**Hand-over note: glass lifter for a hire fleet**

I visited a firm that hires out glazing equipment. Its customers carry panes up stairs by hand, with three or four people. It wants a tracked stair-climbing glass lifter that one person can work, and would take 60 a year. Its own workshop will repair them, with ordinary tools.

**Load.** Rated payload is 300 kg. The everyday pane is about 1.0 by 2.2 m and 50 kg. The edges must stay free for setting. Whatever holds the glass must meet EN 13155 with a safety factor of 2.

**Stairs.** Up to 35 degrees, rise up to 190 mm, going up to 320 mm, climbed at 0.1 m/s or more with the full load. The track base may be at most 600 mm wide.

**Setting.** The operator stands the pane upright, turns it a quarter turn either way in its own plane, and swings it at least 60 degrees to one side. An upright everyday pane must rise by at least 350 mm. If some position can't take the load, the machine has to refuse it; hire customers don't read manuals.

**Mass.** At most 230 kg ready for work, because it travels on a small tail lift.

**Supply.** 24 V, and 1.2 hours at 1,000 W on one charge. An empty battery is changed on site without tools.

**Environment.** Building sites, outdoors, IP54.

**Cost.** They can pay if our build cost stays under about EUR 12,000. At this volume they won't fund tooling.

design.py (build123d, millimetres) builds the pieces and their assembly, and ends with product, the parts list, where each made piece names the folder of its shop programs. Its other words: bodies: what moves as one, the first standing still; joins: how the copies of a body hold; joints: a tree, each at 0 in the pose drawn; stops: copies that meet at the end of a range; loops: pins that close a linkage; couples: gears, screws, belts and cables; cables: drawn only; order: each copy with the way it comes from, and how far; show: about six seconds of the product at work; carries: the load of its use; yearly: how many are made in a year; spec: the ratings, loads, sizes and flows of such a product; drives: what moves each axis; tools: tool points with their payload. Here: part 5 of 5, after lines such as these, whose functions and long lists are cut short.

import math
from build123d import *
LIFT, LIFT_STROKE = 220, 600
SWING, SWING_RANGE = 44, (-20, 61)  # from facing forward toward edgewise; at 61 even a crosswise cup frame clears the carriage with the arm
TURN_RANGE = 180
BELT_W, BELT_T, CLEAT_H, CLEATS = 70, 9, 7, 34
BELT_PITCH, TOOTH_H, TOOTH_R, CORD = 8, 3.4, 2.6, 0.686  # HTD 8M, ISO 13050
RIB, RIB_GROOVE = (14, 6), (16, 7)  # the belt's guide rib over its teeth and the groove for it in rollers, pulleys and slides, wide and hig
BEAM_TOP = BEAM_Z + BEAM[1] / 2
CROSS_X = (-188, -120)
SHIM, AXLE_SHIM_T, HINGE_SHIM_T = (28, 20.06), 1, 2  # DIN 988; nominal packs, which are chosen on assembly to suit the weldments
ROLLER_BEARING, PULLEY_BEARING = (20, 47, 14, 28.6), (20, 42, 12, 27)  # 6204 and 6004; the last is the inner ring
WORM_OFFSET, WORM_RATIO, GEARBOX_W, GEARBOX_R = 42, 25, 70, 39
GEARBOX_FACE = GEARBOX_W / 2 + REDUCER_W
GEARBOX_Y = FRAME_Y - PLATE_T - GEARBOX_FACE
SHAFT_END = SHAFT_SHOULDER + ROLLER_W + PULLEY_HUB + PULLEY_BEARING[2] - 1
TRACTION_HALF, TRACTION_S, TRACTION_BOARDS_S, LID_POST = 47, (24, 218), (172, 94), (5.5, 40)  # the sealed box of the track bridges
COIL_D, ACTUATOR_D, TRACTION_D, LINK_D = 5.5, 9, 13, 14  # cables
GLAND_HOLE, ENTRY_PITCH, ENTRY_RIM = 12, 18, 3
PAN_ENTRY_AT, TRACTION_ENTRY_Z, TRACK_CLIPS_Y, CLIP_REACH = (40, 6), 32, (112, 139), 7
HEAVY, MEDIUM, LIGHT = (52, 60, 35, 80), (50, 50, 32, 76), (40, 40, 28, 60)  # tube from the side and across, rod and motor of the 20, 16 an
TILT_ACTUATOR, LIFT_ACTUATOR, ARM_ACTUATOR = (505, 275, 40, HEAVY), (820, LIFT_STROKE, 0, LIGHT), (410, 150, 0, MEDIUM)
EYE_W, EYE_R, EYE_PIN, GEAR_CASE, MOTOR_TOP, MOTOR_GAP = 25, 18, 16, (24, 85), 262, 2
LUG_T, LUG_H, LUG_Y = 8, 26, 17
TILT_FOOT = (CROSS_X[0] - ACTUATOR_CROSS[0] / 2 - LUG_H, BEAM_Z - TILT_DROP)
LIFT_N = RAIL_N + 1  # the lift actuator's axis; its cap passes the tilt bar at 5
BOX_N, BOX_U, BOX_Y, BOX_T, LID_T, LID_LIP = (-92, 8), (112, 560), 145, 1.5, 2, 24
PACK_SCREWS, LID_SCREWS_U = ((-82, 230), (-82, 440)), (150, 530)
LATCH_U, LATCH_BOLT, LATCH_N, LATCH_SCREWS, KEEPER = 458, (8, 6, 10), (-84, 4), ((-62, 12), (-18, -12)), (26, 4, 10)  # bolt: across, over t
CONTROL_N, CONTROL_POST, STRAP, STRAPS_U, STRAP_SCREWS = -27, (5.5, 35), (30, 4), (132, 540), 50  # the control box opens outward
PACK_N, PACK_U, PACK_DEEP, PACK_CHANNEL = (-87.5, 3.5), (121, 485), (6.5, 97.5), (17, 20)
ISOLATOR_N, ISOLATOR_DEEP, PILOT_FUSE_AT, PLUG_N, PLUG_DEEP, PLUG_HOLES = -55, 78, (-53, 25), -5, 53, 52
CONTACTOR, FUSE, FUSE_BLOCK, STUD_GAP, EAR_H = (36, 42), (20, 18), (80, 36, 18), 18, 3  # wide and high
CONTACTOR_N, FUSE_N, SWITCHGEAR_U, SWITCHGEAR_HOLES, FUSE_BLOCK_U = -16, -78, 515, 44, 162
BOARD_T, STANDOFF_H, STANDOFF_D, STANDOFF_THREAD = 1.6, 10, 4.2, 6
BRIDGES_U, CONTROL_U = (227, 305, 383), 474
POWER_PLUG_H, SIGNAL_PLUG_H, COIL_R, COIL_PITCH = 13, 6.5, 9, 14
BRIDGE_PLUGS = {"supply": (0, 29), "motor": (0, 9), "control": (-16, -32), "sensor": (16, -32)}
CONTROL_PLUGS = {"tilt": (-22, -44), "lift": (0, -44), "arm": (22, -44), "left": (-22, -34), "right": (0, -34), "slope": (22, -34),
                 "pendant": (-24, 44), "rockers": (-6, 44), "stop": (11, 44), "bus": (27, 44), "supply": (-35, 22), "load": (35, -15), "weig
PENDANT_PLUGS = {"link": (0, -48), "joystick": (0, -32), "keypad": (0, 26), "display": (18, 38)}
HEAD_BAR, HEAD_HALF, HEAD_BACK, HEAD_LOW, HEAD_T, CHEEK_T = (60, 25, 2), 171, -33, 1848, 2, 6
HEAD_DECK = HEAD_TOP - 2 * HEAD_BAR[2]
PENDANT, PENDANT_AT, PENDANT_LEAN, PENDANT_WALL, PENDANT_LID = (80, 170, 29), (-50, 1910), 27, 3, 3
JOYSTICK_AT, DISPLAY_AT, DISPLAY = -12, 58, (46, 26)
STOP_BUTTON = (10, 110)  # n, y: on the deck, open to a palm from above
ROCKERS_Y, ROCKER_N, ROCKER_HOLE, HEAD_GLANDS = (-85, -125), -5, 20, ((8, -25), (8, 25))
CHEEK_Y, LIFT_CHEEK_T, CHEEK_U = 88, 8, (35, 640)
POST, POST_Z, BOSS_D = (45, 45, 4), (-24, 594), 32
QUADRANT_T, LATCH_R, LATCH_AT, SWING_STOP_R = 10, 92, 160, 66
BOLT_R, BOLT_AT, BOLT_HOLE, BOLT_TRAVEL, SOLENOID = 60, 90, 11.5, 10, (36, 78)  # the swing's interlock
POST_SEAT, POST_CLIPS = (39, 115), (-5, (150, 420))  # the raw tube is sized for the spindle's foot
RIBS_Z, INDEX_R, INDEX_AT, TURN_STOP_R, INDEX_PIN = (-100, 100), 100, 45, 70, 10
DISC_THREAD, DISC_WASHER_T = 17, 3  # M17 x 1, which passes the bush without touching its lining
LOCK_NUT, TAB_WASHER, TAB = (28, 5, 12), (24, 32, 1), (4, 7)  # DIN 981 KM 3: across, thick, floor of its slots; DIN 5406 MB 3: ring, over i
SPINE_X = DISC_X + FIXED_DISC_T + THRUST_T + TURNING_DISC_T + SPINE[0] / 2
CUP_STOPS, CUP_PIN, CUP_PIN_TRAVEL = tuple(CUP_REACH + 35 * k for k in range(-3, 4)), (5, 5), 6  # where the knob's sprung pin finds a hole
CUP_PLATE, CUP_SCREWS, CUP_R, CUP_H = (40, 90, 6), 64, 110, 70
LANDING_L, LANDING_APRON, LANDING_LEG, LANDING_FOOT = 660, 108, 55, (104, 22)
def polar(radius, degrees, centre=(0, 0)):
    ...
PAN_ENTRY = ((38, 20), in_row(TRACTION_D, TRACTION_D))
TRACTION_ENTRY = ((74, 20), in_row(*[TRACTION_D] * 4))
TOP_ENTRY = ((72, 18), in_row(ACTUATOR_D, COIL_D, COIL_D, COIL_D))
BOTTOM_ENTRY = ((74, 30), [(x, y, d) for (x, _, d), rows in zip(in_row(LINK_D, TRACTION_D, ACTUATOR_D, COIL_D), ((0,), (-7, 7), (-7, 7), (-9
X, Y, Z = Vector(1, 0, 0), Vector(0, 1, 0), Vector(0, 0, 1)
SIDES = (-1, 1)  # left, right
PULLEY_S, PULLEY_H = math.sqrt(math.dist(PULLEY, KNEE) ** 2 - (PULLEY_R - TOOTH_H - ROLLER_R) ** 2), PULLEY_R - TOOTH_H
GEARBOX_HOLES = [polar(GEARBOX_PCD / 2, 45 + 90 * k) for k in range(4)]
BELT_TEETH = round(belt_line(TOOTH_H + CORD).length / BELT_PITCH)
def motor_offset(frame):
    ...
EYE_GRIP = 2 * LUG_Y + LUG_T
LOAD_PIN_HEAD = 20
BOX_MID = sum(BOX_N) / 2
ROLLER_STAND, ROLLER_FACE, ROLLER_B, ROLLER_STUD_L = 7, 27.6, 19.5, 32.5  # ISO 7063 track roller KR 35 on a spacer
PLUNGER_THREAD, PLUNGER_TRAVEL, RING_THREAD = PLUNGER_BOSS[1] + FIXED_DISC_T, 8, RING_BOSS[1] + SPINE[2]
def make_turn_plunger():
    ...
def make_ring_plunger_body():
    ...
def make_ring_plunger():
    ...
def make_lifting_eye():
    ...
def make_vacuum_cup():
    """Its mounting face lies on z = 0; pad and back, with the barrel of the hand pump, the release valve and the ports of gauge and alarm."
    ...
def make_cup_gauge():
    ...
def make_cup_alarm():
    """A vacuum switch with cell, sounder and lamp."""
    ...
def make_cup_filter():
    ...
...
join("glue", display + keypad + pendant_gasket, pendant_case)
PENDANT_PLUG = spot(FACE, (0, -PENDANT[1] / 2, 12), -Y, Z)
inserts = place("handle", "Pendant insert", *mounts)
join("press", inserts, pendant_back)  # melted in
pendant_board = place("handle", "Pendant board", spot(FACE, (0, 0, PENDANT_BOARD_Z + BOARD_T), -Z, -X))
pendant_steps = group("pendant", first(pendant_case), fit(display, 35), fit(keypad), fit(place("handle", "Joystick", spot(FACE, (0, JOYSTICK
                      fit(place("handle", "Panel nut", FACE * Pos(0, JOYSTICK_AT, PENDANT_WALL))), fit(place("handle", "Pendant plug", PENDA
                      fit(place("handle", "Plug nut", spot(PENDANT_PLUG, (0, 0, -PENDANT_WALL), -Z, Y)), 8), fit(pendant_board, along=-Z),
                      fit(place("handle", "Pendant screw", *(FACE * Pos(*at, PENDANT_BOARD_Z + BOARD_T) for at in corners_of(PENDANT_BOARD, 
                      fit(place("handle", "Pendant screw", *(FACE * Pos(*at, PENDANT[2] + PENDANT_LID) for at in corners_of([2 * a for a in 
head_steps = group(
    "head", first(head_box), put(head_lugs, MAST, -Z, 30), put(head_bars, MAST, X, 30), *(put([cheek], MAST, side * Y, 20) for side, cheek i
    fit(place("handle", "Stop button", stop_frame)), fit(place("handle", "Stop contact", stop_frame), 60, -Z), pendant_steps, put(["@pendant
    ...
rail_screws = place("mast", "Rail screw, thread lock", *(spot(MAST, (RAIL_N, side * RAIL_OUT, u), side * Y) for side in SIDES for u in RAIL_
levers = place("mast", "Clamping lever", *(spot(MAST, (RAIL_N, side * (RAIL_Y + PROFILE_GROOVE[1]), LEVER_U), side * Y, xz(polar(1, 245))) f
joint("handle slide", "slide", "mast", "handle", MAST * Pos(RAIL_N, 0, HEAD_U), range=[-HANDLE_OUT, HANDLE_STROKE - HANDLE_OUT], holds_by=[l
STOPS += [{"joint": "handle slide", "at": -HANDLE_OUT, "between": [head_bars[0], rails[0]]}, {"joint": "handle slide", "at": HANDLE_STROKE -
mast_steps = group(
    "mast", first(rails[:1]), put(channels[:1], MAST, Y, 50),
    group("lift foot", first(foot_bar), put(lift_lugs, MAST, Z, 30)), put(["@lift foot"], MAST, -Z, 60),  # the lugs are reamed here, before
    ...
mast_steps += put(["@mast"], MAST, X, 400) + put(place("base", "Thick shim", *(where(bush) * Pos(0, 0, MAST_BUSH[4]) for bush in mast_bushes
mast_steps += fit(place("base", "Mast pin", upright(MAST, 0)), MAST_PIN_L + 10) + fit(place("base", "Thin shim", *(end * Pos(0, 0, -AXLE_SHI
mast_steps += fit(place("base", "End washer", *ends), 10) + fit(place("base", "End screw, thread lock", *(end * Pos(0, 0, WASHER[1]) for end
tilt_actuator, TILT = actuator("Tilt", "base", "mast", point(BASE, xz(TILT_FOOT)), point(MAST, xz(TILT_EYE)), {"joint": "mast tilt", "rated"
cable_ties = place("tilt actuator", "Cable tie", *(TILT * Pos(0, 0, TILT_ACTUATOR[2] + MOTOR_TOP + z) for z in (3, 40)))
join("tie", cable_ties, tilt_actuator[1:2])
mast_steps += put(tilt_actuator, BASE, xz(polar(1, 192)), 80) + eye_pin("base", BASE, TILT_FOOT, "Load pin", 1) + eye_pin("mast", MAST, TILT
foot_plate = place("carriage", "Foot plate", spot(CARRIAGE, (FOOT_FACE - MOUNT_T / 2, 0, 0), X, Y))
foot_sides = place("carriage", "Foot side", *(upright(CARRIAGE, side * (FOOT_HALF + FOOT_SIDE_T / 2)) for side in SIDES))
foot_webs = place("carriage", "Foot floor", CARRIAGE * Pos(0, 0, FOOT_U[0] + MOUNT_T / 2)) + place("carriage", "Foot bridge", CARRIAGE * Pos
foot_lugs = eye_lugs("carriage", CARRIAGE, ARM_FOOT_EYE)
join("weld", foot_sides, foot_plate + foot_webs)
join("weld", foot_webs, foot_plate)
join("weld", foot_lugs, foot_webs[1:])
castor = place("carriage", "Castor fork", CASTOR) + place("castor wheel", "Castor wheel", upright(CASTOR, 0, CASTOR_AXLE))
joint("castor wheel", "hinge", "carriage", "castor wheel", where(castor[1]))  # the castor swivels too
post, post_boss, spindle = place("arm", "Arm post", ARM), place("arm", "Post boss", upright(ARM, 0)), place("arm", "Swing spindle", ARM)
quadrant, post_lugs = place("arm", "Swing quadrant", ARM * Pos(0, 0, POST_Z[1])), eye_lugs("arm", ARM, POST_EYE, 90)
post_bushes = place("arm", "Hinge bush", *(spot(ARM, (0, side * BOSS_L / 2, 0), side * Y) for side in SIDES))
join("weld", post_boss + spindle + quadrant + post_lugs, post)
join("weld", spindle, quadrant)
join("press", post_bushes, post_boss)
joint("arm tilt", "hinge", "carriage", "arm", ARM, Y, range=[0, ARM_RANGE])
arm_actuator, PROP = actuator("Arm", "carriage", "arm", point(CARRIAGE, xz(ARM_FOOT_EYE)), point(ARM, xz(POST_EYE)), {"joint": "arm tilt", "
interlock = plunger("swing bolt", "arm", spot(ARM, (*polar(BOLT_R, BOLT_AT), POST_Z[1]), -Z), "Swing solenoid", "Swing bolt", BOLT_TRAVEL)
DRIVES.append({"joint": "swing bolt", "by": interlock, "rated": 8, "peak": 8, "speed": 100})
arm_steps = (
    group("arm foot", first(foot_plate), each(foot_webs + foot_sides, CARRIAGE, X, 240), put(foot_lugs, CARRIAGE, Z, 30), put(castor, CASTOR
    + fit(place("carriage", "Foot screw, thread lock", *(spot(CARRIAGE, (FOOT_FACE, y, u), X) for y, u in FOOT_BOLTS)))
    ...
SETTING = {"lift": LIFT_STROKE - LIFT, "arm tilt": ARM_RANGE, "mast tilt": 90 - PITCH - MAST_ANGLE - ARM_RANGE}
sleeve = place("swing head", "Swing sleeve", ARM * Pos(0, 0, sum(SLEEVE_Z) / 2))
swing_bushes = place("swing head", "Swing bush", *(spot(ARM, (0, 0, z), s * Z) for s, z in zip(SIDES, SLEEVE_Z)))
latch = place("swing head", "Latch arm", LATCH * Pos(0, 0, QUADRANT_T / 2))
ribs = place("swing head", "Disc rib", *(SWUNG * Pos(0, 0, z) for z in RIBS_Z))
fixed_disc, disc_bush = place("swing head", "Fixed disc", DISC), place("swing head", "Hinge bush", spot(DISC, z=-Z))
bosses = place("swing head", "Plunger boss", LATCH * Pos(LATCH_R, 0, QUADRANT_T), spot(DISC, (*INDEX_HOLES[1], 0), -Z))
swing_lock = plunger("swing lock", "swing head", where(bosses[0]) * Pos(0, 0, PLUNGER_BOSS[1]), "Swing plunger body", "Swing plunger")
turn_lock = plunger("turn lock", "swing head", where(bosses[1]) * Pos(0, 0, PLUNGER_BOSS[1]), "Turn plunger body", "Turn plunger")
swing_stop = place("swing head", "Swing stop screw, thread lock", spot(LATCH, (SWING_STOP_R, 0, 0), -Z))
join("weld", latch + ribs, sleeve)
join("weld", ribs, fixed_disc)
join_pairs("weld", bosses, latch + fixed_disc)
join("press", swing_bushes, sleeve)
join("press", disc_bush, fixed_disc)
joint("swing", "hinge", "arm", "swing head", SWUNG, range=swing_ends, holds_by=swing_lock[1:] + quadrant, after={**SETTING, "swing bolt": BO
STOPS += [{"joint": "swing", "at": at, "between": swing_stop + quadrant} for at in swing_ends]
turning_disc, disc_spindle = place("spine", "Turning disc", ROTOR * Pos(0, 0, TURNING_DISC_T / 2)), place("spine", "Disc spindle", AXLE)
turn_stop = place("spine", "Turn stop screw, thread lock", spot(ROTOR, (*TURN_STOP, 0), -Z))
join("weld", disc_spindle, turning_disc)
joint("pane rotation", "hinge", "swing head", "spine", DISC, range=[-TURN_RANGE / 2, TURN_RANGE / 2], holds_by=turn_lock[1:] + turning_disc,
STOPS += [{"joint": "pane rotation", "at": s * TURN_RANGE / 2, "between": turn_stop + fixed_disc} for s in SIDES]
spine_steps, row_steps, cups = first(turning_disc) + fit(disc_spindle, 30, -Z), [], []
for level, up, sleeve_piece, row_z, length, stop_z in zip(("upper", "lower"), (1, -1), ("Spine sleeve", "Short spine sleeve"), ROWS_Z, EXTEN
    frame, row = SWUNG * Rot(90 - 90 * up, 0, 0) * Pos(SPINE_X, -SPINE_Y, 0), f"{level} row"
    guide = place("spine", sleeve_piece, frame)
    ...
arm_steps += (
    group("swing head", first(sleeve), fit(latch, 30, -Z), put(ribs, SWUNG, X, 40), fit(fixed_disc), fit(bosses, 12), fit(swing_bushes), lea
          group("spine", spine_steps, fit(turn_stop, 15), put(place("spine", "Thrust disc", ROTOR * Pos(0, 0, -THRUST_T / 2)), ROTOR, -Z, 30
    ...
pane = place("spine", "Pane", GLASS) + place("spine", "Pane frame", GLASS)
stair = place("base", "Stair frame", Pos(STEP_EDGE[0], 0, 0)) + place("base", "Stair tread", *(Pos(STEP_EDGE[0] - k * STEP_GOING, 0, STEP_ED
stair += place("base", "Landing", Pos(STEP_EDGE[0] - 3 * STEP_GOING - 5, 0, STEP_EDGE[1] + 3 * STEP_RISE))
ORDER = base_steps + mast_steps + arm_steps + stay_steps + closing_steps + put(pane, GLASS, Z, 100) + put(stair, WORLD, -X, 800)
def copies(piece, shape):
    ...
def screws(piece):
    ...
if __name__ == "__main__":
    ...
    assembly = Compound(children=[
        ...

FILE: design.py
        *copies("Turn plunger", make_turn_plunger()),  # Turn plunger
        *copies("Ring plunger body", make_ring_plunger_body()),  # Ring plunger body
        *copies("Ring plunger", make_ring_plunger()),  # Ring plunger
        *copies("Lifting eye", make_lifting_eye()),  # Lifting eye
        *copies("Star knob", make_star_knob()),  # Star knob
        *copies("Cup knob body", make_cup_knob_body()),  # Cup knob body
        *copies("Cup knob", make_cup_knob()),  # Cup knob
        *copies("Vacuum cup", make_vacuum_cup()),  # Vacuum cup
        *copies("Cup filter", make_cup_filter()),  # Cup filter
        *copies("Cup gauge", make_cup_gauge()),  # Cup gauge
        *copies("Cup alarm", make_cup_alarm()),  # Cup alarm
        *copies("Pane", make_pane()),  # Pane
        *copies("Pane frame", make_pane_frame()),  # Pane frame
        *copies("Stair frame", make_stair_frame()),  # Stair frame
        *copies("Stair tread", make_stair_tread()),  # Stair tread
        *copies("Landing", make_stair_tread(LANDING_L)),  # Landing
        *screws("Slide screw, thread lock"),  # Slide screw, thread lock
        *screws("Gearbox screw, thread lock"),  # Gearbox screw, thread lock
        *screws("Plate screw, thread lock"),  # Plate screw, thread lock
        *screws("Axle screw, thread lock"),  # Axle screw, thread lock
        *screws("Tail axle screw, thread lock"),  # Tail axle screw, thread lock
        *screws("Tension screw"),  # Tension screw
        *screws("End screw, thread lock"),  # End screw, thread lock
        *screws("Cover screw, thread lock"),  # Cover screw, thread lock
        *screws("Housing screw"),  # Housing screw
        *screws("Board screw"),  # Board screw
        *screws("Sensor screw"),  # Sensor screw
        *screws("Clip screw"),  # Clip screw
        *screws("Buffer screw"),  # Buffer screw
        *screws("Plug screw"),  # Plug screw
        *screws("Pack screw"),  # Pack screw
        *screws("Switchgear screw"),  # Switchgear screw
        *screws("Lid screw"),  # Lid screw
        *screws("Box screw, thread lock"),  # Box screw, thread lock
        *screws("Grip screw, thread lock"),  # Grip screw, thread lock
        *screws("Rail screw, thread lock"),  # Rail screw, thread lock
        *screws("Mast stop screw, thread lock"),  # Mast stop screw, thread lock
        *screws("Head screw, thread lock"),  # Head screw, thread lock
        *screws("Handle screw, thread lock"),  # Handle screw, thread lock
        *screws("Ear screw, thread lock"),  # Ear screw, thread lock
        *screws("Stay screw, thread lock"),  # Stay screw, thread lock
        *screws("Stay stop screw, thread lock"),  # Stay stop screw, thread lock
        *screws("Pendant screw"),  # Pendant screw
        *screws("Pendant mount screw"),  # Pendant mount screw
        *screws("Foot screw, thread lock"),  # Foot screw, thread lock
        *screws("Swing stop screw, thread lock"),  # Swing stop screw, thread lock
        *screws("Turn stop screw, thread lock"),  # Turn stop screw, thread lock
        *screws("Cup screw, thread lock"),  # Cup screw, thread lock
        *screws("Row stop screw, thread lock"),  # Row stop screw, thread lock
        *screws("Cup stop screw"),  # Cup stop screw
        *screws("Head lid screw"),  # Head lid screw
        *screws("Stud screw, thread lock"),  # Stud screw, thread lock
    ])


# ================================================================ Product
RED, BLACK, GREY, PLATED, GREEN = "#cf2320 paint", "#1b1c1e paint", "#6f6e6b paint", "zinc steel", "#14ad7d plastic"
S235, S355, DC01, C45, ALUMINIUM = "mild steel S235", "structural steel S355", "steel DC01", "steel C45", "aluminium 6061-T6"
GEARMOTOR = "braked worm gearbox motor 24 V 500 W 3000 rpm, worm stage 25:1 and planetary stage 5:1, rated 120 N m, spring brake 2 N m, Hall encoder, IP54"
TILT_UNIT, LIFT_UNIT, ARM_UNIT = (f"electric linear actuator 24 V, {force} N, {speed} mm/s, stroke {size[1]}, self-locking, with end switches and multi-turn potentiometer"
                                  for force, speed, size in ((20000, 6, TILT_ACTUATOR), (6000, 8, LIFT_ACTUATOR), (16000, 7, ARM_ACTUATOR)))
ROLLER_BEARING_UNIT, PULLEY_BEARING_UNIT = (f"sealed ball bearing {number}-2RS, {size[0]} x {size[1]} x {size[2]}" for number, size in ((6204, ROLLER_BEARING), (6004, PULLEY_BEARING)))
CONNECTOR = "keyed latching battery connector 80 A, two poles and four pilot contacts, IP67"
CUP = ("hand-pump vacuum suction cup 220 mm, working load 75 kg in shear at a safety factor of 2 (EN 13155), with check valve, release valve, filter, "
       "red-line plunger, vacuum gauge and self-powered leak alarm")
INTERLOCK = f"spring-locked bolt solenoid 24 V 7 W, nose M16x1.5, hardened bolt {INDEX_PIN}, stroke {BOLT_TRAVEL}, with position switch, IP65"
BATTERY_LATCH = f"spring bolt latch with pull ring, bolt {LATCH_BOLT[0]}, travel {LATCH_BOLT[2]}"
CUP_LOCK = f"spring index plunger M10 with clamping star knob 44, pin {CUP_PIN[0]}, travel {CUP_PIN_TRAVEL}"


def made(material, finish, *names):
    return {name: {"folder": name.lower().replace(" ", "_"), "material": material, "finish": finish} for name in names}


def bought(name, material, finish, grams, *threads, **more):
    return {"bought": name, "material": material, "finish": finish, "grams": grams, **({"threads": list(threads)} if threads else {}), **more}


def tapped(d, pitch, start, end):
    return {"male": False, "d": d, "pitch": pitch, "from": list(start), "to": list(end)}


def threaded(d, pitch, start, end):
    return {**tapped(d, pitch, (0, 0, start), (0, 0, end)), "male": True}


def gland(d, wall):
    return bought(f"push-in rubber cable gland for a cable of {d}, hole {GLAND_HOLE}, wall {wall}", "rubber EPDM", "black rubber", 2)


def lid_post(length, grams):
    return bought(f"hexagon standoff M3 x {length}, male and female", "brass", "nickel", grams, threaded(3, 0.5, 0, -STANDOFF_THREAD), tapped(3, 0.5, (0, 0, length), (0, 0, length - STANDOFF_THREAD)))


def load_pin(kilonewtons):
    return bought(f"load pin {EYE_PIN} mm, {kilonewtons} kN both ways, force sensor 5 V with two ratiometric channels of 0.5 to 4.5 V, IP67", "stainless steel", "stainless steel", 150)


def cable_entry(entry, grams):
    (w, h), ways = entry
    return bought(f"split snap-in cable entry grommet with strain relief, IP54, window {w} x {h}, {len(ways)} ways", "rubber EPDM", "black rubber", grams)


def actuator_pieces(name, unit, size, grams):
    return {f"{name} actuator drive": bought(unit, "aluminium", BLACK, grams), f"{name} actuator tube": bought(unit, "aluminium", "aluminium", round(0.048 * size[3][1] * size[0])),
            f"{name} actuator cap": bought(unit, "PA6", "black plastic", 30), f"{name} actuator rod": bought(unit, "stainless steel", "stainless steel", round(0.086 * size[3][2] * size[0]))}


PIECES = {
    **made(S355, PLATED, "Track beam"),
    **made(S235, PLATED, "Nose beam", "Nose block", "Tension lug", "Tail crossmember", "Pan", "Nose tie", "Bearing boss", "Post boss", "Swing sleeve",
           "Plunger boss", "Roller spacer", "Axle spacer", "Hanger stud", "Knob boss", "Cup boss", "Ring boss", "Extension cap", "Swing washer"),
    **made(S355, PLATED, "Actuator crossmember", "Spine sleeve", "Short spine sleeve", "Left knee plate", "Right knee plate", "Drive plate", "Tail fork", "Eye lug", "Tilt foot lug", "Hinge plate",
           "Left nose plate", "Right nose plate", "Foot plate", "Foot side", "Foot floor", "Foot bridge", "Arm post", "Swing quadrant", "Swing spindle", "Latch arm",
           "Disc rib", "Fixed disc", "Turning disc", "Disc spindle", "Disc washer", "Upper extension", "Lower extension", "Row plate", "Crossbar", "Stay ear"),
    **made(C45, PLATED, "Roller axle", "Tail axle", "Tension collar", "End washer", "Mast pin", "Arm pin"),
    **made("alloy steel 42CrMo4", PLATED, "Eye pin"),
    **made(DC01, RED, "Left track cover", "Right track cover", "Nose cheek", "Inner cheek", "Nose roof", "Drive housing", "Head box", "Head lid"),
    **made(S235, RED, "Lever boss", "Mast yoke", "Box bracket", "Box rest", "Latch keeper", "Box strap", "Mast boss", "Head bar", "Head cheek", "Head lug", "Carriage rail", "Carriage bar", "Carriage column"),
    **made(S355, RED, "Mast rail", "Lift channel", "Lift lug", "Foot bar", "Tilt bar", "Mast lug", "Gusset", "Tilt lug", "Carriage cheek", "Carriage plate"),
    **made(S235, BLACK, "Lower handle", "Handle plate", "Handle"),
    **made(S355, BLACK, "Cup bar", "Cup packer", "Cup plate"),
    **made(DC01, GREY, "Battery box", "Battery lid", "Control box", "Control lid", "Traction box", "Traction lid"),
    **made("stainless steel 304", "stainless steel", "Stay", "Stay plate"),
    **made(ALUMINIUM, "aluminium", "Roller", "Drive pulley"),
    **made("aluminium 6063-T6", "aluminium", "Upper mast"),
    **made("HDPE", GREEN, "Long slide", "Nose slide"),
    **made("acetal (POM)", "black plastic", "Guide pad", "Thrust disc"),
    **made("rubber EPDM", "black rubber", "Carriage pad", "Rail pad"),
    **made("ASA", "#cf2320 plastic", "Pendant case"),
    **made("ASA", "black plastic", "Pendant back"),
    **made("FR4", "green plastic", "Bridge board", "Control board", "Pendant board"),
    **actuator_pieces("Tilt", TILT_UNIT, TILT_ACTUATOR, 5800),
    **actuator_pieces("Lift", LIFT_UNIT, LIFT_ACTUATOR, 2600),
    **actuator_pieces("Arm", ARM_UNIT, ARM_ACTUATOR, 4400),
    "Track belt": bought(f"endless rubber track belt HTD {BELT_PITCH}M, {BELT_W} wide, {BELT_TEETH} teeth, notched guide rib {RIB[0]} x {RIB[1]}, cleated, non-marking", "rubber", "#4d5155 rubber", 2100),
    "Track gearbox": bought(GEARMOTOR, "aluminium", "aluminium", 900),
    "Track reducer": bought(GEARMOTOR, "steel", "steel", 900, *(tapped(6, 1, (*at, GEARBOX_FACE), (*at, GEARBOX_FACE - 14)) for at in GEARBOX_HOLES)),
    "Track motor": bought(GEARMOTOR, "steel", BLACK, 1900),
    "Track brake": bought(GEARMOTOR, "steel", PLATED, 600),
    "Track encoder": bought(GEARMOTOR, "PA6", "black plastic", 30),
    "Track armature": bought(GEARMOTOR, "steel", "copper", 1400),
    "Worm wheel": bought(GEARMOTOR, "steel", "bronze", 780),
    "Drive shaft": bought(GEARMOTOR, "steel", "steel", 620, tapped(8, 1.25, (0, 0, SHAFT_END), (0, 0, SHAFT_END - 22))),
    "Drive key": bought("parallel key DIN6885 A 6 x 6 x 56, steel C45", "steel", "steel", 15),
    "Roller bearing inner ring": bought(ROLLER_BEARING_UNIT, "steel", "steel", 36),
    "Roller bearing outer ring": bought(ROLLER_BEARING_UNIT, "steel", "steel", 70),
    "Pulley bearing inner ring": bought(PULLEY_BEARING_UNIT, "steel", "steel", 24),
    "Pulley bearing outer ring": bought(PULLEY_BEARING_UNIT, "steel", "steel", 45),
    "Hinge bush": bought("flanged composite bush 20 x 23 x 11.5, flange 30", "bronze", "bronze", 13),
    "Mast bush": bought("flanged composite bush 20 x 23 x 21.5, flange 30", "bronze", "bronze", 21),
    "Thin shim": bought(f"shim ring 20 x 28 x {AXLE_SHIM_T}, steel, DIN 988", "steel", PLATED, 2),
    "Thick shim": bought(f"shim ring 20 x 28 x {HINGE_SHIM_T}, steel, DIN 988", "steel", PLATED, 5),
    "Swing bush": bought("flanged composite bush 35 x 39 x 26, flange 47", "bronze", "bronze", 55),
    "Tension nut": {"bought": "ISO4035 M6"},
    "Buffer nut": {"bought": "ISO7040 M6"},
    "Stay nut": {"bought": "ISO7040 M6"},
    "Cup stop nut": {"bought": "ISO7040 M5"},
    "Disc nut": bought("slotted lock nut KM3, M17x1, DIN 981", "steel", PLATED, 13, tapped(DISC_THREAD, 1, (0, 0, 0), (0, 0, LOCK_NUT[1]))),
    "Tab washer": bought("tab washer MB3, DIN 5406", "steel", PLATED, 3),
    "Friction washer": {"bought": "NYLON M8"},
    "Sealing washer": {"bought": "NYLON M3"},
    "Panel nut": bought("panel nut M22x1", "brass", "nickel", 6, tapped(22, 1, (0, 0, 0), (0, 0, 4))),
    "Plug nut": bought("lock nut M12x1", "brass", "nickel", 2, tapped(12, 1, (0, 0, 0), (0, 0, 2.8))),
    "Pin clip": {"bought": "DIN6799 12"},
    "Stud nut": {"bought": "CLINCH M5"},
    "Pan nut": {"bought": "CLINCH M5"},
    "Lid nut": {"bought": "CLINCH M4"},
    "Axle nut": {"bought": "ISO4032 M8"},
    "Roller nut, thread lock": {"bought": "ISO4035 M16x1.5"},
    "Rivet nut": bought("blind rivet nut M5, flat head, sheet 0.5-3, steel", "zinc steel", PLATED, 2, tapped(5, 0.8, (0, 0, -6.5), (0, 0, -12))),
    "Lid gasket": bought("self-adhesive closed-cell EPDM foam gasket 8 x 4", "foam", "black rubber", 6),
    "Control gasket": bought("self-adhesive closed-cell EPDM foam gasket 6 x 4", "foam", "black rubber", 4),
    "Traction gasket": bought("self-adhesive closed-cell EPDM foam gasket 6 x 4", "foam", "black rubber", 2),
    "Head gasket": bought("self-adhesive closed-cell EPDM foam gasket 6 x 4", "foam", "black rubber", 3),
    "Pendant gasket": bought("self-adhesive closed-cell EPDM foam gasket 3 x 2", "foam", "black rubber", 1),
    "Battery box seal": bought("neutral-cure silicone seam sealant", "silicone", "grey rubber", 3),
    "Control box seal": bought("neutral-cure silicone seam sealant", "silicone", "grey rubber", 1),
    "Traction box seal": bought("neutral-cure silicone seam sealant", "silicone", "grey rubber", 1),
    "Small cable clip": bought(f"rubber-lined P-clip DIN3016 for a cable of {COIL_D}", "steel", PLATED, 3),
    "Medium cable clip": bought(f"rubber-lined P-clip DIN3016 for a cable of {ACTUATOR_D}", "steel", PLATED, 4),
    "Large cable clip": bought(f"rubber-lined P-clip DIN3016 for a cable of {TRACTION_D}", "steel", PLATED, 4),
    "Standoff": bought(f"blind self-clinching standoff M3 x {STANDOFF_H}", "zinc steel", PLATED, 1, tapped(3, 0.5, (0, 0, STANDOFF_H), (0, 0, STANDOFF_H - STANDOFF_THREAD))),
    "Pan standoff": {"bought": "STANDOFF M5x10"},
    "Lid post": lid_post(LID_POST[1], 8),
    "Control lid post": lid_post(CONTROL_POST[1], 7),
    "Pendant insert": {"bought": "INSERT M4x6"},
    "Base inclinometer": bought("inclinometer 5 V, ratiometric output of 0.5 to 4.5 V, IP67", "PA6", "#cf2320 plastic", 40),
    "Load pin": load_pin(25),
    "Weighing pin": load_pin(6),
    "Cable tie": bought("cable tie 4.8 x 200", "PA6", "black plastic", 1, flexible=True),
    "Lift buffer": bought("rubber buffer sleeve 20 x 6 x 35", "rubber", "black rubber", 14),
    "Battery pack": bought("lithium battery pack 24 V 55 Ah with protection board and thermistor", "ABS", "blue plastic", 6800, *(tapped(5, 0.8, (*at, -BOX_T), (*at, -PACK_DEEP[0])) for at in PACK_SCREWS)),
    "Battery handle": bought("folding case handle 90", "steel", BLACK, 70),
    "Battery latch": bought(BATTERY_LATCH, "stainless steel", "stainless steel", 70),
    "Battery bolt": bought(BATTERY_LATCH, "stainless steel", "stainless steel", 60),
    "Contactor": bought("DC contactor 24 V 100 A with coil diode", "PBT-GF30", "black plastic", 190),
    "Main fuse": bought("fuse holder with bolt-down fuse 80 A 32 V", "PBT-GF30", "black plastic", 40),
    "Pilot fuse": bought("sealed panel fuse holder with fuse 5 x 20, 5 A", "PBT-GF30", "black plastic", 8, threaded(12, 1, 0, -10)),
    "Fuse block": bought("distribution block 100 A with negative bus and six blade fuses 32 V: 2 x 30 A, 2 x 25 A, 15 A, 2 A", "PBT-GF30", "black plastic", 80),
    "Isolator": bought("battery isolator switch 24 V 100 A with key", "PA6", "black plastic", 90, threaded(22, 1, 0, 18)),
    "Isolator key": bought("battery isolator switch 24 V 100 A with key", "PA6", "#e0341c plastic", 10),
    "Power plug": bought(CONNECTOR, "PC", "black plastic", 40),
    "Socket seal": bought(CONNECTOR, "rubber EPDM", "black rubber", 1),
    "Power socket": bought(CONNECTOR, "PC", "black plastic", 30),
    "Pan entry": cable_entry(PAN_ENTRY, 12),
    "Traction entry": cable_entry(TRACTION_ENTRY, 20),
    "Bottom entry": cable_entry(BOTTOM_ENTRY, 34),
    "Top entry": cable_entry(TOP_ENTRY, 22),
    "Head gland": gland(COIL_D, LID_T),
    "Blanking plug": bought(f"rubber blanking grommet, hole {GLAND_HOLE}, wall 2 to 2.5", "rubber EPDM", "black rubber", 1),
    "Joystick": bought("proportional thumb joystick 3.3 V, two axes, Hall effect, IP67", "PA6", "black plastic", 20, threaded(22, 1, 0, -14)),
    "Display": bought("OLED display module 3.3 V, I2C, with sealed window", "glass", "black plastic", 10),
    "Keypad": bought("sealed membrane keypad, six keys", "PET", "#303236 plastic", 5),
    "Pendant plug": bought("panel socket M12 with keyed angled plug, five poles", "brass", "black plastic", 30, threaded(12, 1, 0, -6)),
    "Stop button": bought("short-body emergency stop switch, low red mushroom 40, hole 22.3, latching, 2 NC contacts 24 V 3 A", "PA6", "#e0201a plastic", 25, threaded(22, 1, -HEAD_T, -12)),
    "Stop contact": bought("short-body emergency stop switch, low red mushroom 40, hole 22.3, latching, 2 NC contacts 24 V 3 A", "PA6", "black plastic", 30, tapped(22, 1, (0, 0, -HEAD_T), (0, 0, -14))),
    "Rocker switch": bought("sealed round rocker switch 20 mm, (on)-off-(on), 24 V 6 A", "PA6", "black plastic", 8),
    "Clamping lever": bought("clamping lever M8, stud 25, lever 63 mm", "zinc", "#34363a paint", 75, threaded(8, 1.25, 0, 25)),
    "Stay sleeve": bought("foam grip tube 27 x 20", "foam", "black rubber", 25),
    "Stay knob": bought("knurled knob 26, stud M6x30", "PA6", "black plastic", 22, threaded(6, 1, 0, -30)),
    "Handle plug": bought("ribbed end plug for round tube 25 x 2", "LDPE", "black plastic", 3),
    "Stay plug": bought("ribbed end plug for round tube 20 x 2", "LDPE", "black plastic", 1),
    "Tube plug": bought("tube end plug for tube 40 x 40 x 2", "LDPE", "#cf2320 plastic", 8),
    "Lift roller stud": bought("sealed needle track roller KR35, 35 x 18, stud M16x1.5", "steel", "steel", 90, threaded(16, 1.5, -LIFT_CHEEK_T, ROLLER_STAND - ROLLER_STUD_L)),
    "Lift roller": bought("sealed needle track roller KR35, 35 x 18, stud M16x1.5", "steel", "steel", 80),
    "Castor fork": bought("stem castor 64, polyurethane tread, stem M10", "steel", PLATED, 190, threaded(10, 1.5, 0, 10)),
    "Castor wheel": bought("stem castor 64, polyurethane tread, stem M10", "TPU", "#c98a2e plastic", 90),
    "Post grip, thread lock": bought("cylindrical handle 28 x 92, stud M10x20", "PA6", "black plastic", 85, threaded(10, 1.5, 0, -20)),
    "Swing plunger body": bought("spring index plunger M16x1.5 with hand grip, pin 10, travel 8", "steel", PLATED, 38, threaded(16, 1.5, 0, -PLUNGER_THREAD)),
    "Swing plunger": bought("spring index plunger M16x1.5 with hand grip, pin 10, travel 8", "steel", "black plastic", 48),
    "Swing solenoid": bought(INTERLOCK, "steel", PLATED, 380, threaded(16, 1.5, 0, -QUADRANT_T)),
    "Swing bolt": bought(INTERLOCK, "steel", "stainless steel", 45),
    "Turn plunger body": bought("index plunger M16x1.5, pin 10, travel 8, no rest position", "steel", PLATED, 38, threaded(16, 1.5, 0, -PLUNGER_THREAD)),
    "Turn plunger": bought("index plunger M16x1.5, pin 10, travel 8, no rest position", "steel", "black plastic", 38),
    "Ring plunger body": bought("spring index plunger M12x1.5 with pull ring, pin 8, travel 8", "steel", PLATED, 15, threaded(12, 1.5, 0, -RING_THREAD)),
    "Ring plunger": bought("spring index plunger M12x1.5 with pull ring, pin 8, travel 8", "steel", "stainless steel", 20),
    "Lifting eye": bought("eye bolt M6, painted", "steel", RED, 20, threaded(6, 1, 0, -8)),
    "Star knob": bought("star knob 44, M8x20 stud", "PA6", "black plastic", 32, threaded(8, 1.25, 0, 20)),
    "Cup knob body": bought(CUP_LOCK, "steel", PLATED, 14, threaded(10, 1.5, 0, 20)),
    "Cup knob": bought(CUP_LOCK, "steel", "black plastic", 30),
    "Vacuum cup": bought(CUP, "aluminium", "#1d2226 rubber", 1500, *(tapped(6, 1, (0, s * CUP_SCREWS / 2, 0), (0, s * CUP_SCREWS / 2, 16)) for s in SIDES)),
    "Cup filter": bought(CUP, "stainless steel", "white plastic", 2),
    "Cup gauge": bought(CUP, "stainless steel", "stainless steel", 50),
    "Cup alarm": bought(CUP, "ABS", "black plastic", 40),
    "Pane": bought("insulating glass pane 1000 x 2200", "glass", "clear", 44000, prop=True),
    "Pane frame": bought("insulating glass pane 1000 x 2200", "aluminium", BLACK, 3000, prop=True),
    "Stair frame": bought("demonstration stair", "steel", RED, 30000, prop=True),
    "Stair tread": bought("demonstration stair", "beech", "beech", 9000, prop=True),
    "Landing": bought("demonstration stair", "beech", "beech", 18000, prop=True),
    **{name: {"bought": f"{standard} {'M' * (standard != 'TAPPING')}{d}x{length}", "finish": PLATED} for name, (standard, d, length) in SCREWS.items()},
}


def run(body, frame, *corners):
    return [(body, point(frame, *corner)) for corner in corners]


def rounded(corners, bend):
    """The points and directions of a cable that is laid through corners (body, point) with bends of radius bend."""
    ways = [(b - a).normalized() for (_, a), (_, b) in zip(corners, corners[1:])]
    room = [(b - a).length / (1 if k in (0, len(ways) - 1) else 2) for k, ((_, a), (_, b)) in enumerate(zip(corners, corners[1:]))]
    through = [(*corners[0], ways[0])]
    for k, (body, at) in enumerate(corners[1:-1]):
        cut = min(bend * math.tan(math.radians(ways[k].get_angle(ways[k + 1]) / 2)), *room[k:k + 2])
        through += [(body, at - ways[k] * cut, ways[k]), (body, at + ways[k + 1] * cut, ways[k + 1])]
    through.append((*corners[-1], ways[-1]))
    return through[:1] + [b for a, b in zip(through, through[1:]) if (b[1] - a[1]).length > 0.5]


def sheath(d, through, finish="black rubber"):
    return {"d": d, "finish": finish, "through": [[body, numbers(at), numbers(along)] for body, at, along in through]}


def cable(d, *runs, bend=0, finish="black rubber"):
    return sheath(d, rounded([corner for some in runs for corner in some], bend or 4 * d), finish)


def coiled_cable(above, below, sag):
    """A spiral cable that sags from the last corner of above to the first of below."""
    start, end = above[-1][1], below[0][1]
    frame, length = spot(WORLD, start, end - start), (end - start).length
    steps, coil = 4 * round(length / COIL_PITCH), []
    for k in range(5, steps - 4):
        part = k / steps
        at = point(frame, *polar(COIL_R, 90 * k), part * length) - way(MAST, X) * (4 * sag * part * (1 - part))
        coil.append(("handle" if part < 0.5 else "mast", at, way(frame, Vector(*polar(2 * math.pi * COIL_R, 90 * k + 90), COIL_PITCH).normalized())))
    return sheath(COIL_D, rounded(above, 24) + coil + rounded(below, 30))


def socket_on(board, at, high):
    return point(where(board), *at, BOARD_T + high)


def in_box(*corners):
    return run("mast", CONTROL, *corners)


def at_bridge(body, board, plug):
    return [(body, socket_on(board, BRIDGE_PLUGS[plug], POWER_PLUG_H if plug in ("supply", "motor") else SIGNAL_PLUG_H))]


def at_control(plug):
    return [("mast", socket_on(box_boards[-1], CONTROL_PLUGS[plug], SIGNAL_PLUG_H))]


def through(body, entry, ways, k, *stations):
    """Points on the axis of an entry's way, so far outside its wall."""
    return run(body, where(entry), *((*ways[1][k][:2], z) for z in stations))


def below(k, *stations):
    return through("mast", entries[0], BOTTOM_ENTRY, k, *stations)


def above(k, *stations):
    return through("mast", entries[1], TOP_ENTRY, k, *stations)


def into_traction(k, *stations):
    return through("base", traction_entry[0], TRACTION_ENTRY, k, *stations)


def in_traction(*corners):
    return run("base", TRACTION, *corners)


def twin(d, across, *runs):
    """The two power cores of a circuit, side by side."""
    return [cable(d, [(body, at + across * side * d / 2) for some in runs for body, at in some], finish=finish) for side, finish in zip(SIDES, ("black rubber", RED_LEAD))]


def to_nose(k):
    """A slack bow round the mast's hinge, then through a clip, past the folded tilt actuator's motor and through the pan to the traction box."""
    lying, y = BEAM_TOP + 1 + TRACTION_D / 2, TRACK_CLIPS_Y[k]
    return (run("base", BASE, (62, y, lying), (CROSS_X[0] - 50, y, lying), (-310, y + 16, lying - 5), (-480, y + 16, PAN_ENTRY_AT[1])) + through("base", pan_entry[0], PAN_ENTRY, k, 50, -26)
            + into_traction(k + 1, 32, STRIPPED))

def lift_loop(spare=40):
    """The arm's cable hangs between a clip on the mast and one on the carriage, with length for the whole stroke."""
    fixed, moving = (MAST.inverse() * clip * Pos(CLIP_REACH + ACTUATOR_D / 2, ACTUATOR_D / 2 + 1) for clip in (MAST_CLIP_AT, CARRIAGE_CLIP_AT))
    (n0, y0, u0), (n1, y1, u1) = fixed.position, moving.position
    low = (u0 + u1 - LIFT_STROKE / 2 - spare) / 2 - (n1 - n0) / 2
    return run("mast", MAST, (-11, y0, u0 - 30), (-11, y0, u0 + 62), (n0, y0, u0 + 62), (n0, y0, low)) + run("carriage", MAST, (n1, y1, low), (n1, y1, u1 + 62), (n1 + 70, y1 - 6, u1 + 62))


def in_battery(*corners):
    return run("mast", BATTERY, *((n, u, -deep) for n, u, deep in corners))


def in_pendant(*corners):
    return run("handle", FACE, *corners)


def at_pendant(plug, along=0):
    return [("handle", socket_on(pendant_board[0], polar(along, 0, PENDANT_PLUGS[plug]), SIGNAL_PLUG_H))]


RED_LEAD, GREY_LEAD = "#c0281e plastic", "grey plastic"
STUDS = (SWITCHGEAR_U - STUD_GAP / 2, SWITCHGEAR_U + STUD_GAP / 2)
FUSE_DEEP, CONTACTOR_DEEP = (STANDOFF_H + high + 8 for _, high in (FUSE, CONTACTOR))
ISOLATOR_U, INLET_U, STRIPPED = BOX_U[1] - BOX_T - 32, BOX_U[0] + 2, -9  # a sheath ends so far inside its entry
BLOCK_LOW, BLOCK_TOP, ACROSS = (FUSE_BLOCK_U - FUSE_BLOCK[1] / 2, STANDOFF_H + 7), (FUSE_BLOCK_U + 13, STANDOFF_H + FUSE_BLOCK[2] - 6), way(MAST, X)
TILT_MOTOR_Y, MOTOR_Y = motor_offset(HEAVY), motor_offset(MEDIUM)
POST_LEAD = (POST_CLIPS[0] + CLIP_REACH + COIL_D / 2, POST[1] / 2 + COIL_D / 2 + 1)
LANES = (33, 37, 41)  # depths at which leads pass over the boards
# Signal cores are drawn as one bundle, and the plugs on the boards' sockets are left out
# Rails:
#   24 V battery, 55 Ah: pack, fuse 80 A, isolator, contactor, battery link (2 x 10 mm2 and four pilot cores) to the fuse block; 80 A at most
#   24 V branches, from the fuse block: each track bridge 30 A, 6 mm2; tilt and arm bridge 25 A, lift bridge 15 A, 2.5 mm2; bus lead to the control board 2 A
#   24 V pilot: from behind the isolator through a fuse of 5 A and the link's pilot cores to the control board; the 4 A charger takes the link's place on these
#   precharge, 0.6 A at most: from the stop button through a diode, a resettable fuse, 50 ohms and the bus lead; the contactor closes only on a charged bus, and a bus that stays up shows a welded contact
#   5 V, 0.5 A, and 3.3 V, 0.15 A: made on the control board for its logic, the base inclinometer, the two load pins and the pendant; the controller reads the 5 V too, and takes the sensors as a share of it
#   12 V, 0.1 A, and 3.3 V, 0.05 A: made on each bridge board for its gates and its sensor
# Loads and inputs:
#   left and right track motor, 26 A at full torque, 40 A to start: each has its bridge board in the traction box, with its own hybrid cable (2 x 6 mm2 and eight signal cores) from the control box
#   left and right track brake, 0.5 A, and Hall encoder: brake and sensor plug of the same board, by the motor's hybrid cable; the spring closes the brake without power
#   tilt and arm actuator, 20 A, and lift actuator, 10 A, each with end switches and potentiometer: a bridge board in the control box, one hybrid cable (2 x 2.5 mm2 and signal cores)
#   base inclinometer, load pin and weighing pin: control board, a cable each; the mast's inclinometer, which also reads the side slope, sits on the control board
#   swing interlock, 0.3 A, and its switch: control board, fed from behind the stop button; four cores of the arm's cable, which the actuator's terminal box passes on to a lead up the post
#   cup alarms: each has its own cell, and needs no lead
#   stop button: first head spiral; one contact lies in series with the contactor's coil, the other gates the bridges' enable and the brakes' release in hardware
#   rocker switches for lift and arm: second head spiral to the control board
#   joystick, keypad and display: pendant board, then RS-485 on the pendant spiral to the control board
CABLES = [
    # Battery box
    cable(6, in_battery((FUSE_N + 20, PACK_U[1], FUSE_DEEP), (FUSE_N + 20, STUDS[0], FUSE_DEEP), (FUSE_N, STUDS[0], FUSE_DEEP)), finish=RED_LEAD),
    cable(6, in_battery((FUSE_N, STUDS[1], FUSE_DEEP), (ISOLATOR_N - 9, 504, 48), (ISOLATOR_N - 9, 504, ISOLATOR_DEEP), (ISOLATOR_N - 9, ISOLATOR_U, ISOLATOR_DEEP)), finish=RED_LEAD),
    cable(6, in_battery((ISOLATOR_N + 9, ISOLATOR_U, ISOLATOR_DEEP), (ISOLATOR_N + 9, 504, ISOLATOR_DEEP), (CONTACTOR_N - 8, 512, 68), (CONTACTOR_N, STUDS[1], CONTACTOR_DEEP)), finish=RED_LEAD),
    cable(6, in_battery((CONTACTOR_N, STUDS[0], CONTACTOR_DEEP), (PLUG_N, PACK_U[1], PLUG_DEEP + 3), (PLUG_N, INLET_U, PLUG_DEEP + 3)), finish=RED_LEAD),
    cable(6, in_battery((PACK_N[1] - PACK_CHANNEL[0], 170, PLUG_DEEP - 6), (PLUG_N, 145, PLUG_DEEP - 3), (PLUG_N, INLET_U, PLUG_DEEP - 3))),
    cable(4, in_battery((CONTACTOR_N + 6, SWITCHGEAR_U - 16, 48), (PLUG_N + 5, 470, PLUG_DEEP), (PLUG_N + 5, INLET_U, PLUG_DEEP)), finish=GREY_LEAD),
    cable(2.5, in_battery((ISOLATOR_N + 5, ISOLATOR_U, ISOLATOR_DEEP - 10), (ISOLATOR_N + 5, 514, 60), (PILOT_FUSE_AT[0], 514, PILOT_FUSE_AT[1]), (PILOT_FUSE_AT[0], BOX_U[1] - 32, PILOT_FUSE_AT[1])), finish=RED_LEAD),
    cable(2.5, in_battery((PILOT_FUSE_AT[0] + 4.5, 535, PILOT_FUSE_AT[1]), (-40, 535, PILOT_FUSE_AT[1]), (-40, 493, PLUG_DEEP), (PLUG_N - 5, 493, PLUG_DEEP), (PLUG_N - 5, INLET_U, PLUG_DEEP)), finish=RED_LEAD),
    cable(LINK_D, run("mast", MAST, *((PLUG_N, PLUG_DEEP - BOX_Y, u) for u in (INLET_U, 26))), below(0, BOX_U[0] - 26, STRIPPED), bend=45),
    # Control box
    *twin(6, ACROSS, below(0, STRIPPED), in_box((-65, *BLOCK_LOW))),
    cable(4, below(0, STRIPPED), in_box((-85, 145, 30), (-85, CONTROL_U - 10, 30)), at_control("supply"), finish=GREY_LEAD),
    cable(3, in_box((-67, *BLOCK_TOP), (-72, 178, LANES[2]), (-72, 440, LANES[2]), (-24, 500, 32)), at_control("bus"), finish=GREY_LEAD),
    *(core for board, n, u, deep in zip(box_boards, (-57, -47, -37), BRIDGES_U, LANES) for core in twin(3.5, ACROSS, in_box((n, *BLOCK_TOP), (-52, 200, deep), (-52, u + 12, deep)), at_bridge("mast", board, "supply"))),
    *(cable(3.5, at_bridge("mast", board, "control"), in_box((n, u - 18, 35), (n, CONTROL_U - 58, 35)), at_control(name), finish=GREY_LEAD)
      for board, name, n, u in zip(box_boards, ("tilt", "lift", "arm"), (-71, -67, -63), BRIDGES_U)),
    # Actuators
    *(core for board, k, u, deep in zip(box_boards, (4, 3), BRIDGES_U, LANES) for core in (
        *twin(3.5, ACROSS, below(k, STRIPPED), in_box((-34, 143, deep), (-34, u - 10, deep)), at_bridge("mast", board, "motor")),
        cable(3, below(k, STRIPPED), in_box((-26, 143, deep), (-26, u - 46, deep)), at_bridge("mast", board, "sensor"), finish=GREY_LEAD))),
    *twin(3.5, ACROSS, above(0, STRIPPED), in_box((-56, 525, LANES[2]), (-34, BRIDGES_U[2] + 30, LANES[2])), at_bridge("mast", box_boards[2], "motor")),
    cable(3, above(0, STRIPPED), in_box((-48, 525, LANES[2]), (-20, BRIDGES_U[2] - 12, LANES[2])), at_bridge("mast", box_boards[2], "sensor"), finish=GREY_LEAD),
    cable(3, above(0, STRIPPED), in_box((-68, 525, LANES[1]), (-75, CONTROL_U - 8, LANES[1])), at_control("bolt"), finish=GREY_LEAD),
    cable(ACTUATOR_D, below(4, STRIPPED, 55), run("base", BASE, (32, 56, 24), (-150, 56, 24)), run("tilt actuator", TILT, (80, TILT_MOTOR_Y, 88), (86, TILT_MOTOR_Y, 178), (HEAVY[3] / 2 - 1, TILT_MOTOR_Y, 198))),
    cable(3.5, run("tilt actuator", TILT * Pos(HEAVY[0] / 2, 0, TILT_ACTUATOR[2]), (3, 0, GEAR_CASE[1]), (11, 0, 190), (3.2, 0, MOTOR_TOP), (10, 0, MOTOR_TOP + 22), (3.2, 0, MOTOR_TOP + 42), (10, 0, 350), (0, 0, 385)), bend=40),
    cable(ACTUATOR_D, below(3, STRIPPED, 44), run("lift actuator", MAST, (-3, LIGHT[3] / 2 - 2, BOX_U[0] - 44))),
    cable(ACTUATOR_D, above(0, STRIPPED, 50), run("mast", MAST, (-42, 50, 715)), lift_loop(), run("carriage", CARRIAGE, (205, 70, 500), (205, 118, 400)),
          run("arm actuator", PROP, (-20, MOTOR_Y + 69, 120), (0, MOTOR_Y + MEDIUM[3] / 2, 60)), bend=45),
    cable(COIL_D, run("arm actuator", PROP, (MEDIUM[3] / 2, MOTOR_Y, 55), (64, MOTOR_Y, 55)), run("carriage", CARRIAGE, (296, 34, 185)),
          run("arm", ARM, (POST_LEAD[0], 34, 50), *((*POST_LEAD, z) for z in (110, 445)), *((*polar(BOLT_R, BOLT_AT), POST_Z[1] - SOLENOID[1] - z) for z in (26, 0)))),
    # Base
    *(core for k, (board, name, n, deep) in enumerate(zip(nose_boards, ("left", "right"), (-52, -41), (38, 33))) for core in (
        *twin(4.5, ACROSS, below(k + 1, STRIPPED), in_box((n, *BLOCK_LOW))),
        cable(4, below(k + 1, STRIPPED), in_box((-14, 150, deep), (-14, CONTROL_U - 62, deep), (BOX_MID + CONTROL_PLUGS[name][0], CONTROL_U - 44, 30)), at_control(name), finish=GREY_LEAD),
        cable(TRACTION_D, below(k + 1, STRIPPED, 66), to_nose(k), bend=45))),
    *(core for side, board, s, supply_k, motor_k in zip(SIDES, nose_boards, TRACTION_BOARDS_S, (1, 2), (0, 3)) for core in (
        *twin(4.5, Y, into_traction(supply_k, STRIPPED), in_traction((side * 11, 48, 38), (side * 11, s - 40, 38)), at_bridge("base", board, "supply")),
        *twin(4.5, Y, into_traction(motor_k, STRIPPED), in_traction((side * 24, 52, 38), (side * 22, s - 24, 38)), at_bridge("base", board, "motor")),
        cable(4, into_traction(supply_k, STRIPPED), in_traction((side * 5, 52, 45), (side * 5, s + 10, 45)), at_bridge("base", board, "control"), finish=GREY_LEAD),
        cable(4, into_traction(motor_k, STRIPPED), in_traction((side * 28, 52, 45), (side * 28, s - 10, 45), (-16, s + 14, 40)), at_bridge("base", board, "sensor"), finish=GREY_LEAD),
        cable(TRACTION_D, into_traction(motor_k, STRIPPED, 62), run("base", NOSE, *((x, side * (GEARBOX_Y + 20), PULLEY_H + WORM_OFFSET - 21) for x in (38, 222 - PULLEY_S))), bend=41))),
    cable(COIL_D, at_control("slope"), in_box((-12, CONTROL_U - 44, 30), (1, CONTROL_U - 66, 27), (1, 160, 27)), below(6, -16, 60), run("base", BASE, (45, 68, 26), (CROSS_X[1], 68, BEAM_TOP + 22), (CROSS_X[1], 17, BEAM_TOP + 12))),
    cable(COIL_D, at_control("load"), in_box((1, CONTROL_U - 40, 34), (1, 160, 34)), below(7, -16, 60),
          run("base", BASE, (45, 79, 21), (TILT_FOOT[0] + 8, 79, 21), *((TILT_FOOT[0], y, TILT_FOOT[1]) for y in (79, EYE_GRIP / 2 + LOAD_PIN_HEAD)))),
    cable(COIL_D, at_control("weight"), in_box((1, CONTROL_U - 16, 41), (1, 160, 41)), below(5, -16, 30),
          run("mast", MAST, (-52, 62, 50), (15, 62, 44), *((LIFT_N, y, LUG_H) for y in (62, EYE_GRIP / 2 + LOAD_PIN_HEAD))), bend=17),
    # Head and pendant
    coiled_cable(run("handle", PENDANT_PLUG, (18, 0, 28), (55, 0, 30)) + run("handle", MAST, (-80, 6, 1670), (-92, 12, 1525)),
                 run("mast", MAST, (-90, 100, 740), (-82, 110, 690)) + above(3, 45, -22) + in_box((-52, 530, 33)) + at_control("pendant"), 38),
    coiled_cable(run("handle", MAST, (STOP_BUTTON[0], STOP_BUTTON[1] - 14, HEAD_DECK - 24), (*HEAD_GLANDS[1], HEAD_DECK - 24), (*HEAD_GLANDS[1], 1790), (2, 28, 1730), (0, 32, 1680)),
                 run("mast", MAST, (-26, 122, 640), (-22, 124, 615)) + above(1, 30, -20) + at_control("stop"), 24),
    coiled_cable(run("handle", MAST, (ROCKER_N, ROCKERS_Y[0] + 6, HEAD_DECK - 23), (*HEAD_GLANDS[0], HEAD_DECK - 23), (*HEAD_GLANDS[0], 1790), (0, -22, 1730), (-4, -18, 1675)),
                 run("mast", MAST, (-44, 72, 750), (-46, 82, 700)) + above(2, 45, -20) + at_control("rockers"), 24),
    *(cable(2, run("handle", MAST, *((ROCKER_N + n, y, HEAD_DECK - 21) for y in ROCKERS_Y)), finish=GREY_LEAD) for n in (-6, 0, 6)),
    *(cable(2.5, run("handle", PENDANT_PLUG, (0, -2 * side, -6)), at_pendant("link", 2 * side), finish=finish) for side, finish in zip(SIDES, (RED_LEAD, GREY_LEAD))),
    cable(3, in_pendant((0, JOYSTICK_AT - 11, 11)), at_pendant("joystick"), finish=GREY_LEAD),
    cable(1, in_pendant((0, 9.5, 0), (0, 9.5, 9)), at_pendant("keypad"), finish=GREY_LEAD),
    cable(2, in_pendant((-18, DISPLAY_AT - 6, PENDANT_WALL + 6)), at_pendant("display"), finish=GREY_LEAD),
]

product = {
    "name": "Tracked stair-climbing glass lifter",
    "yearly": 60,
    "pieces": PIECES,
    "bodies": BODIES,
    "joins": JOINS,
    "joints": JOINTS,
    "stops": STOPS,
    "loops": LOOPS,
    "couples": COUPLES,
    "drives": DRIVES,
    # As on a crane, the 300 kg hold within a load chart. The weighing pin gives the load, the load pin its moment about the mast's hinge, the potentiometers the pose,
    # and the two inclinometers the slopes along and across. From them the controller finds the common centre of gravity, with the swing taken at its widest for the sides.
    # It stops every move that brings the plumb line within 6 degrees of tail axle or knee, or 4 degrees of a belt's outer edge: the reserve for a hand's pull, a sudden stop and wind of 5 m/s.
    # On the level that allows 300 kg with the arm folded: at any lift with the mast at 45 to 54 degrees, and with less lift as it folds; with the pane plumb, 300 kg at full lift, 215 kg at 500, 100 kg at 220 and 60 kg with the lift down.
    # On a flight the mast keeps the plumb line 370 to 420 up the track, so that a nosing always lies behind it. A load over 300 kg isn't lifted, and the mast folds no further at 19 kN
    "tools": [{"on": "Turning disc-1", "at": numbers(point(SWUNG, SPINE_X, 0, 0)), "payload_kg": 300}],
    "cables": CABLES,
    "order": ORDER,
    "show": [
        {"move": {"left track": -360, "right track": -360, "mast tilt": -6}, "seconds": 1.2, "steady": True},
        {"move": SETTING, "seconds": 2},
        {"move": {"swing bolt": BOLT_TRAVEL, "swing lock": PLUNGER_TRAVEL, "turn lock": PLUNGER_TRAVEL}, "seconds": 0.3},
        {"move": {"swing": SWING}, "seconds": 1},
        {"move": {"pane rotation": TURN_RANGE / 2}, "seconds": 1.4},
        {"move": {"swing bolt": 0, "swing lock": 0, "turn lock": 0}, "seconds": 0.3},
    ],
    "carries": [{"on": cups, "newtons": 2943}],
    "spec": {"grams": 187000, "volts": 24, "watts": 1000, "ip": 54, "run_hours": 1.2, "use": "outdoor"},
}
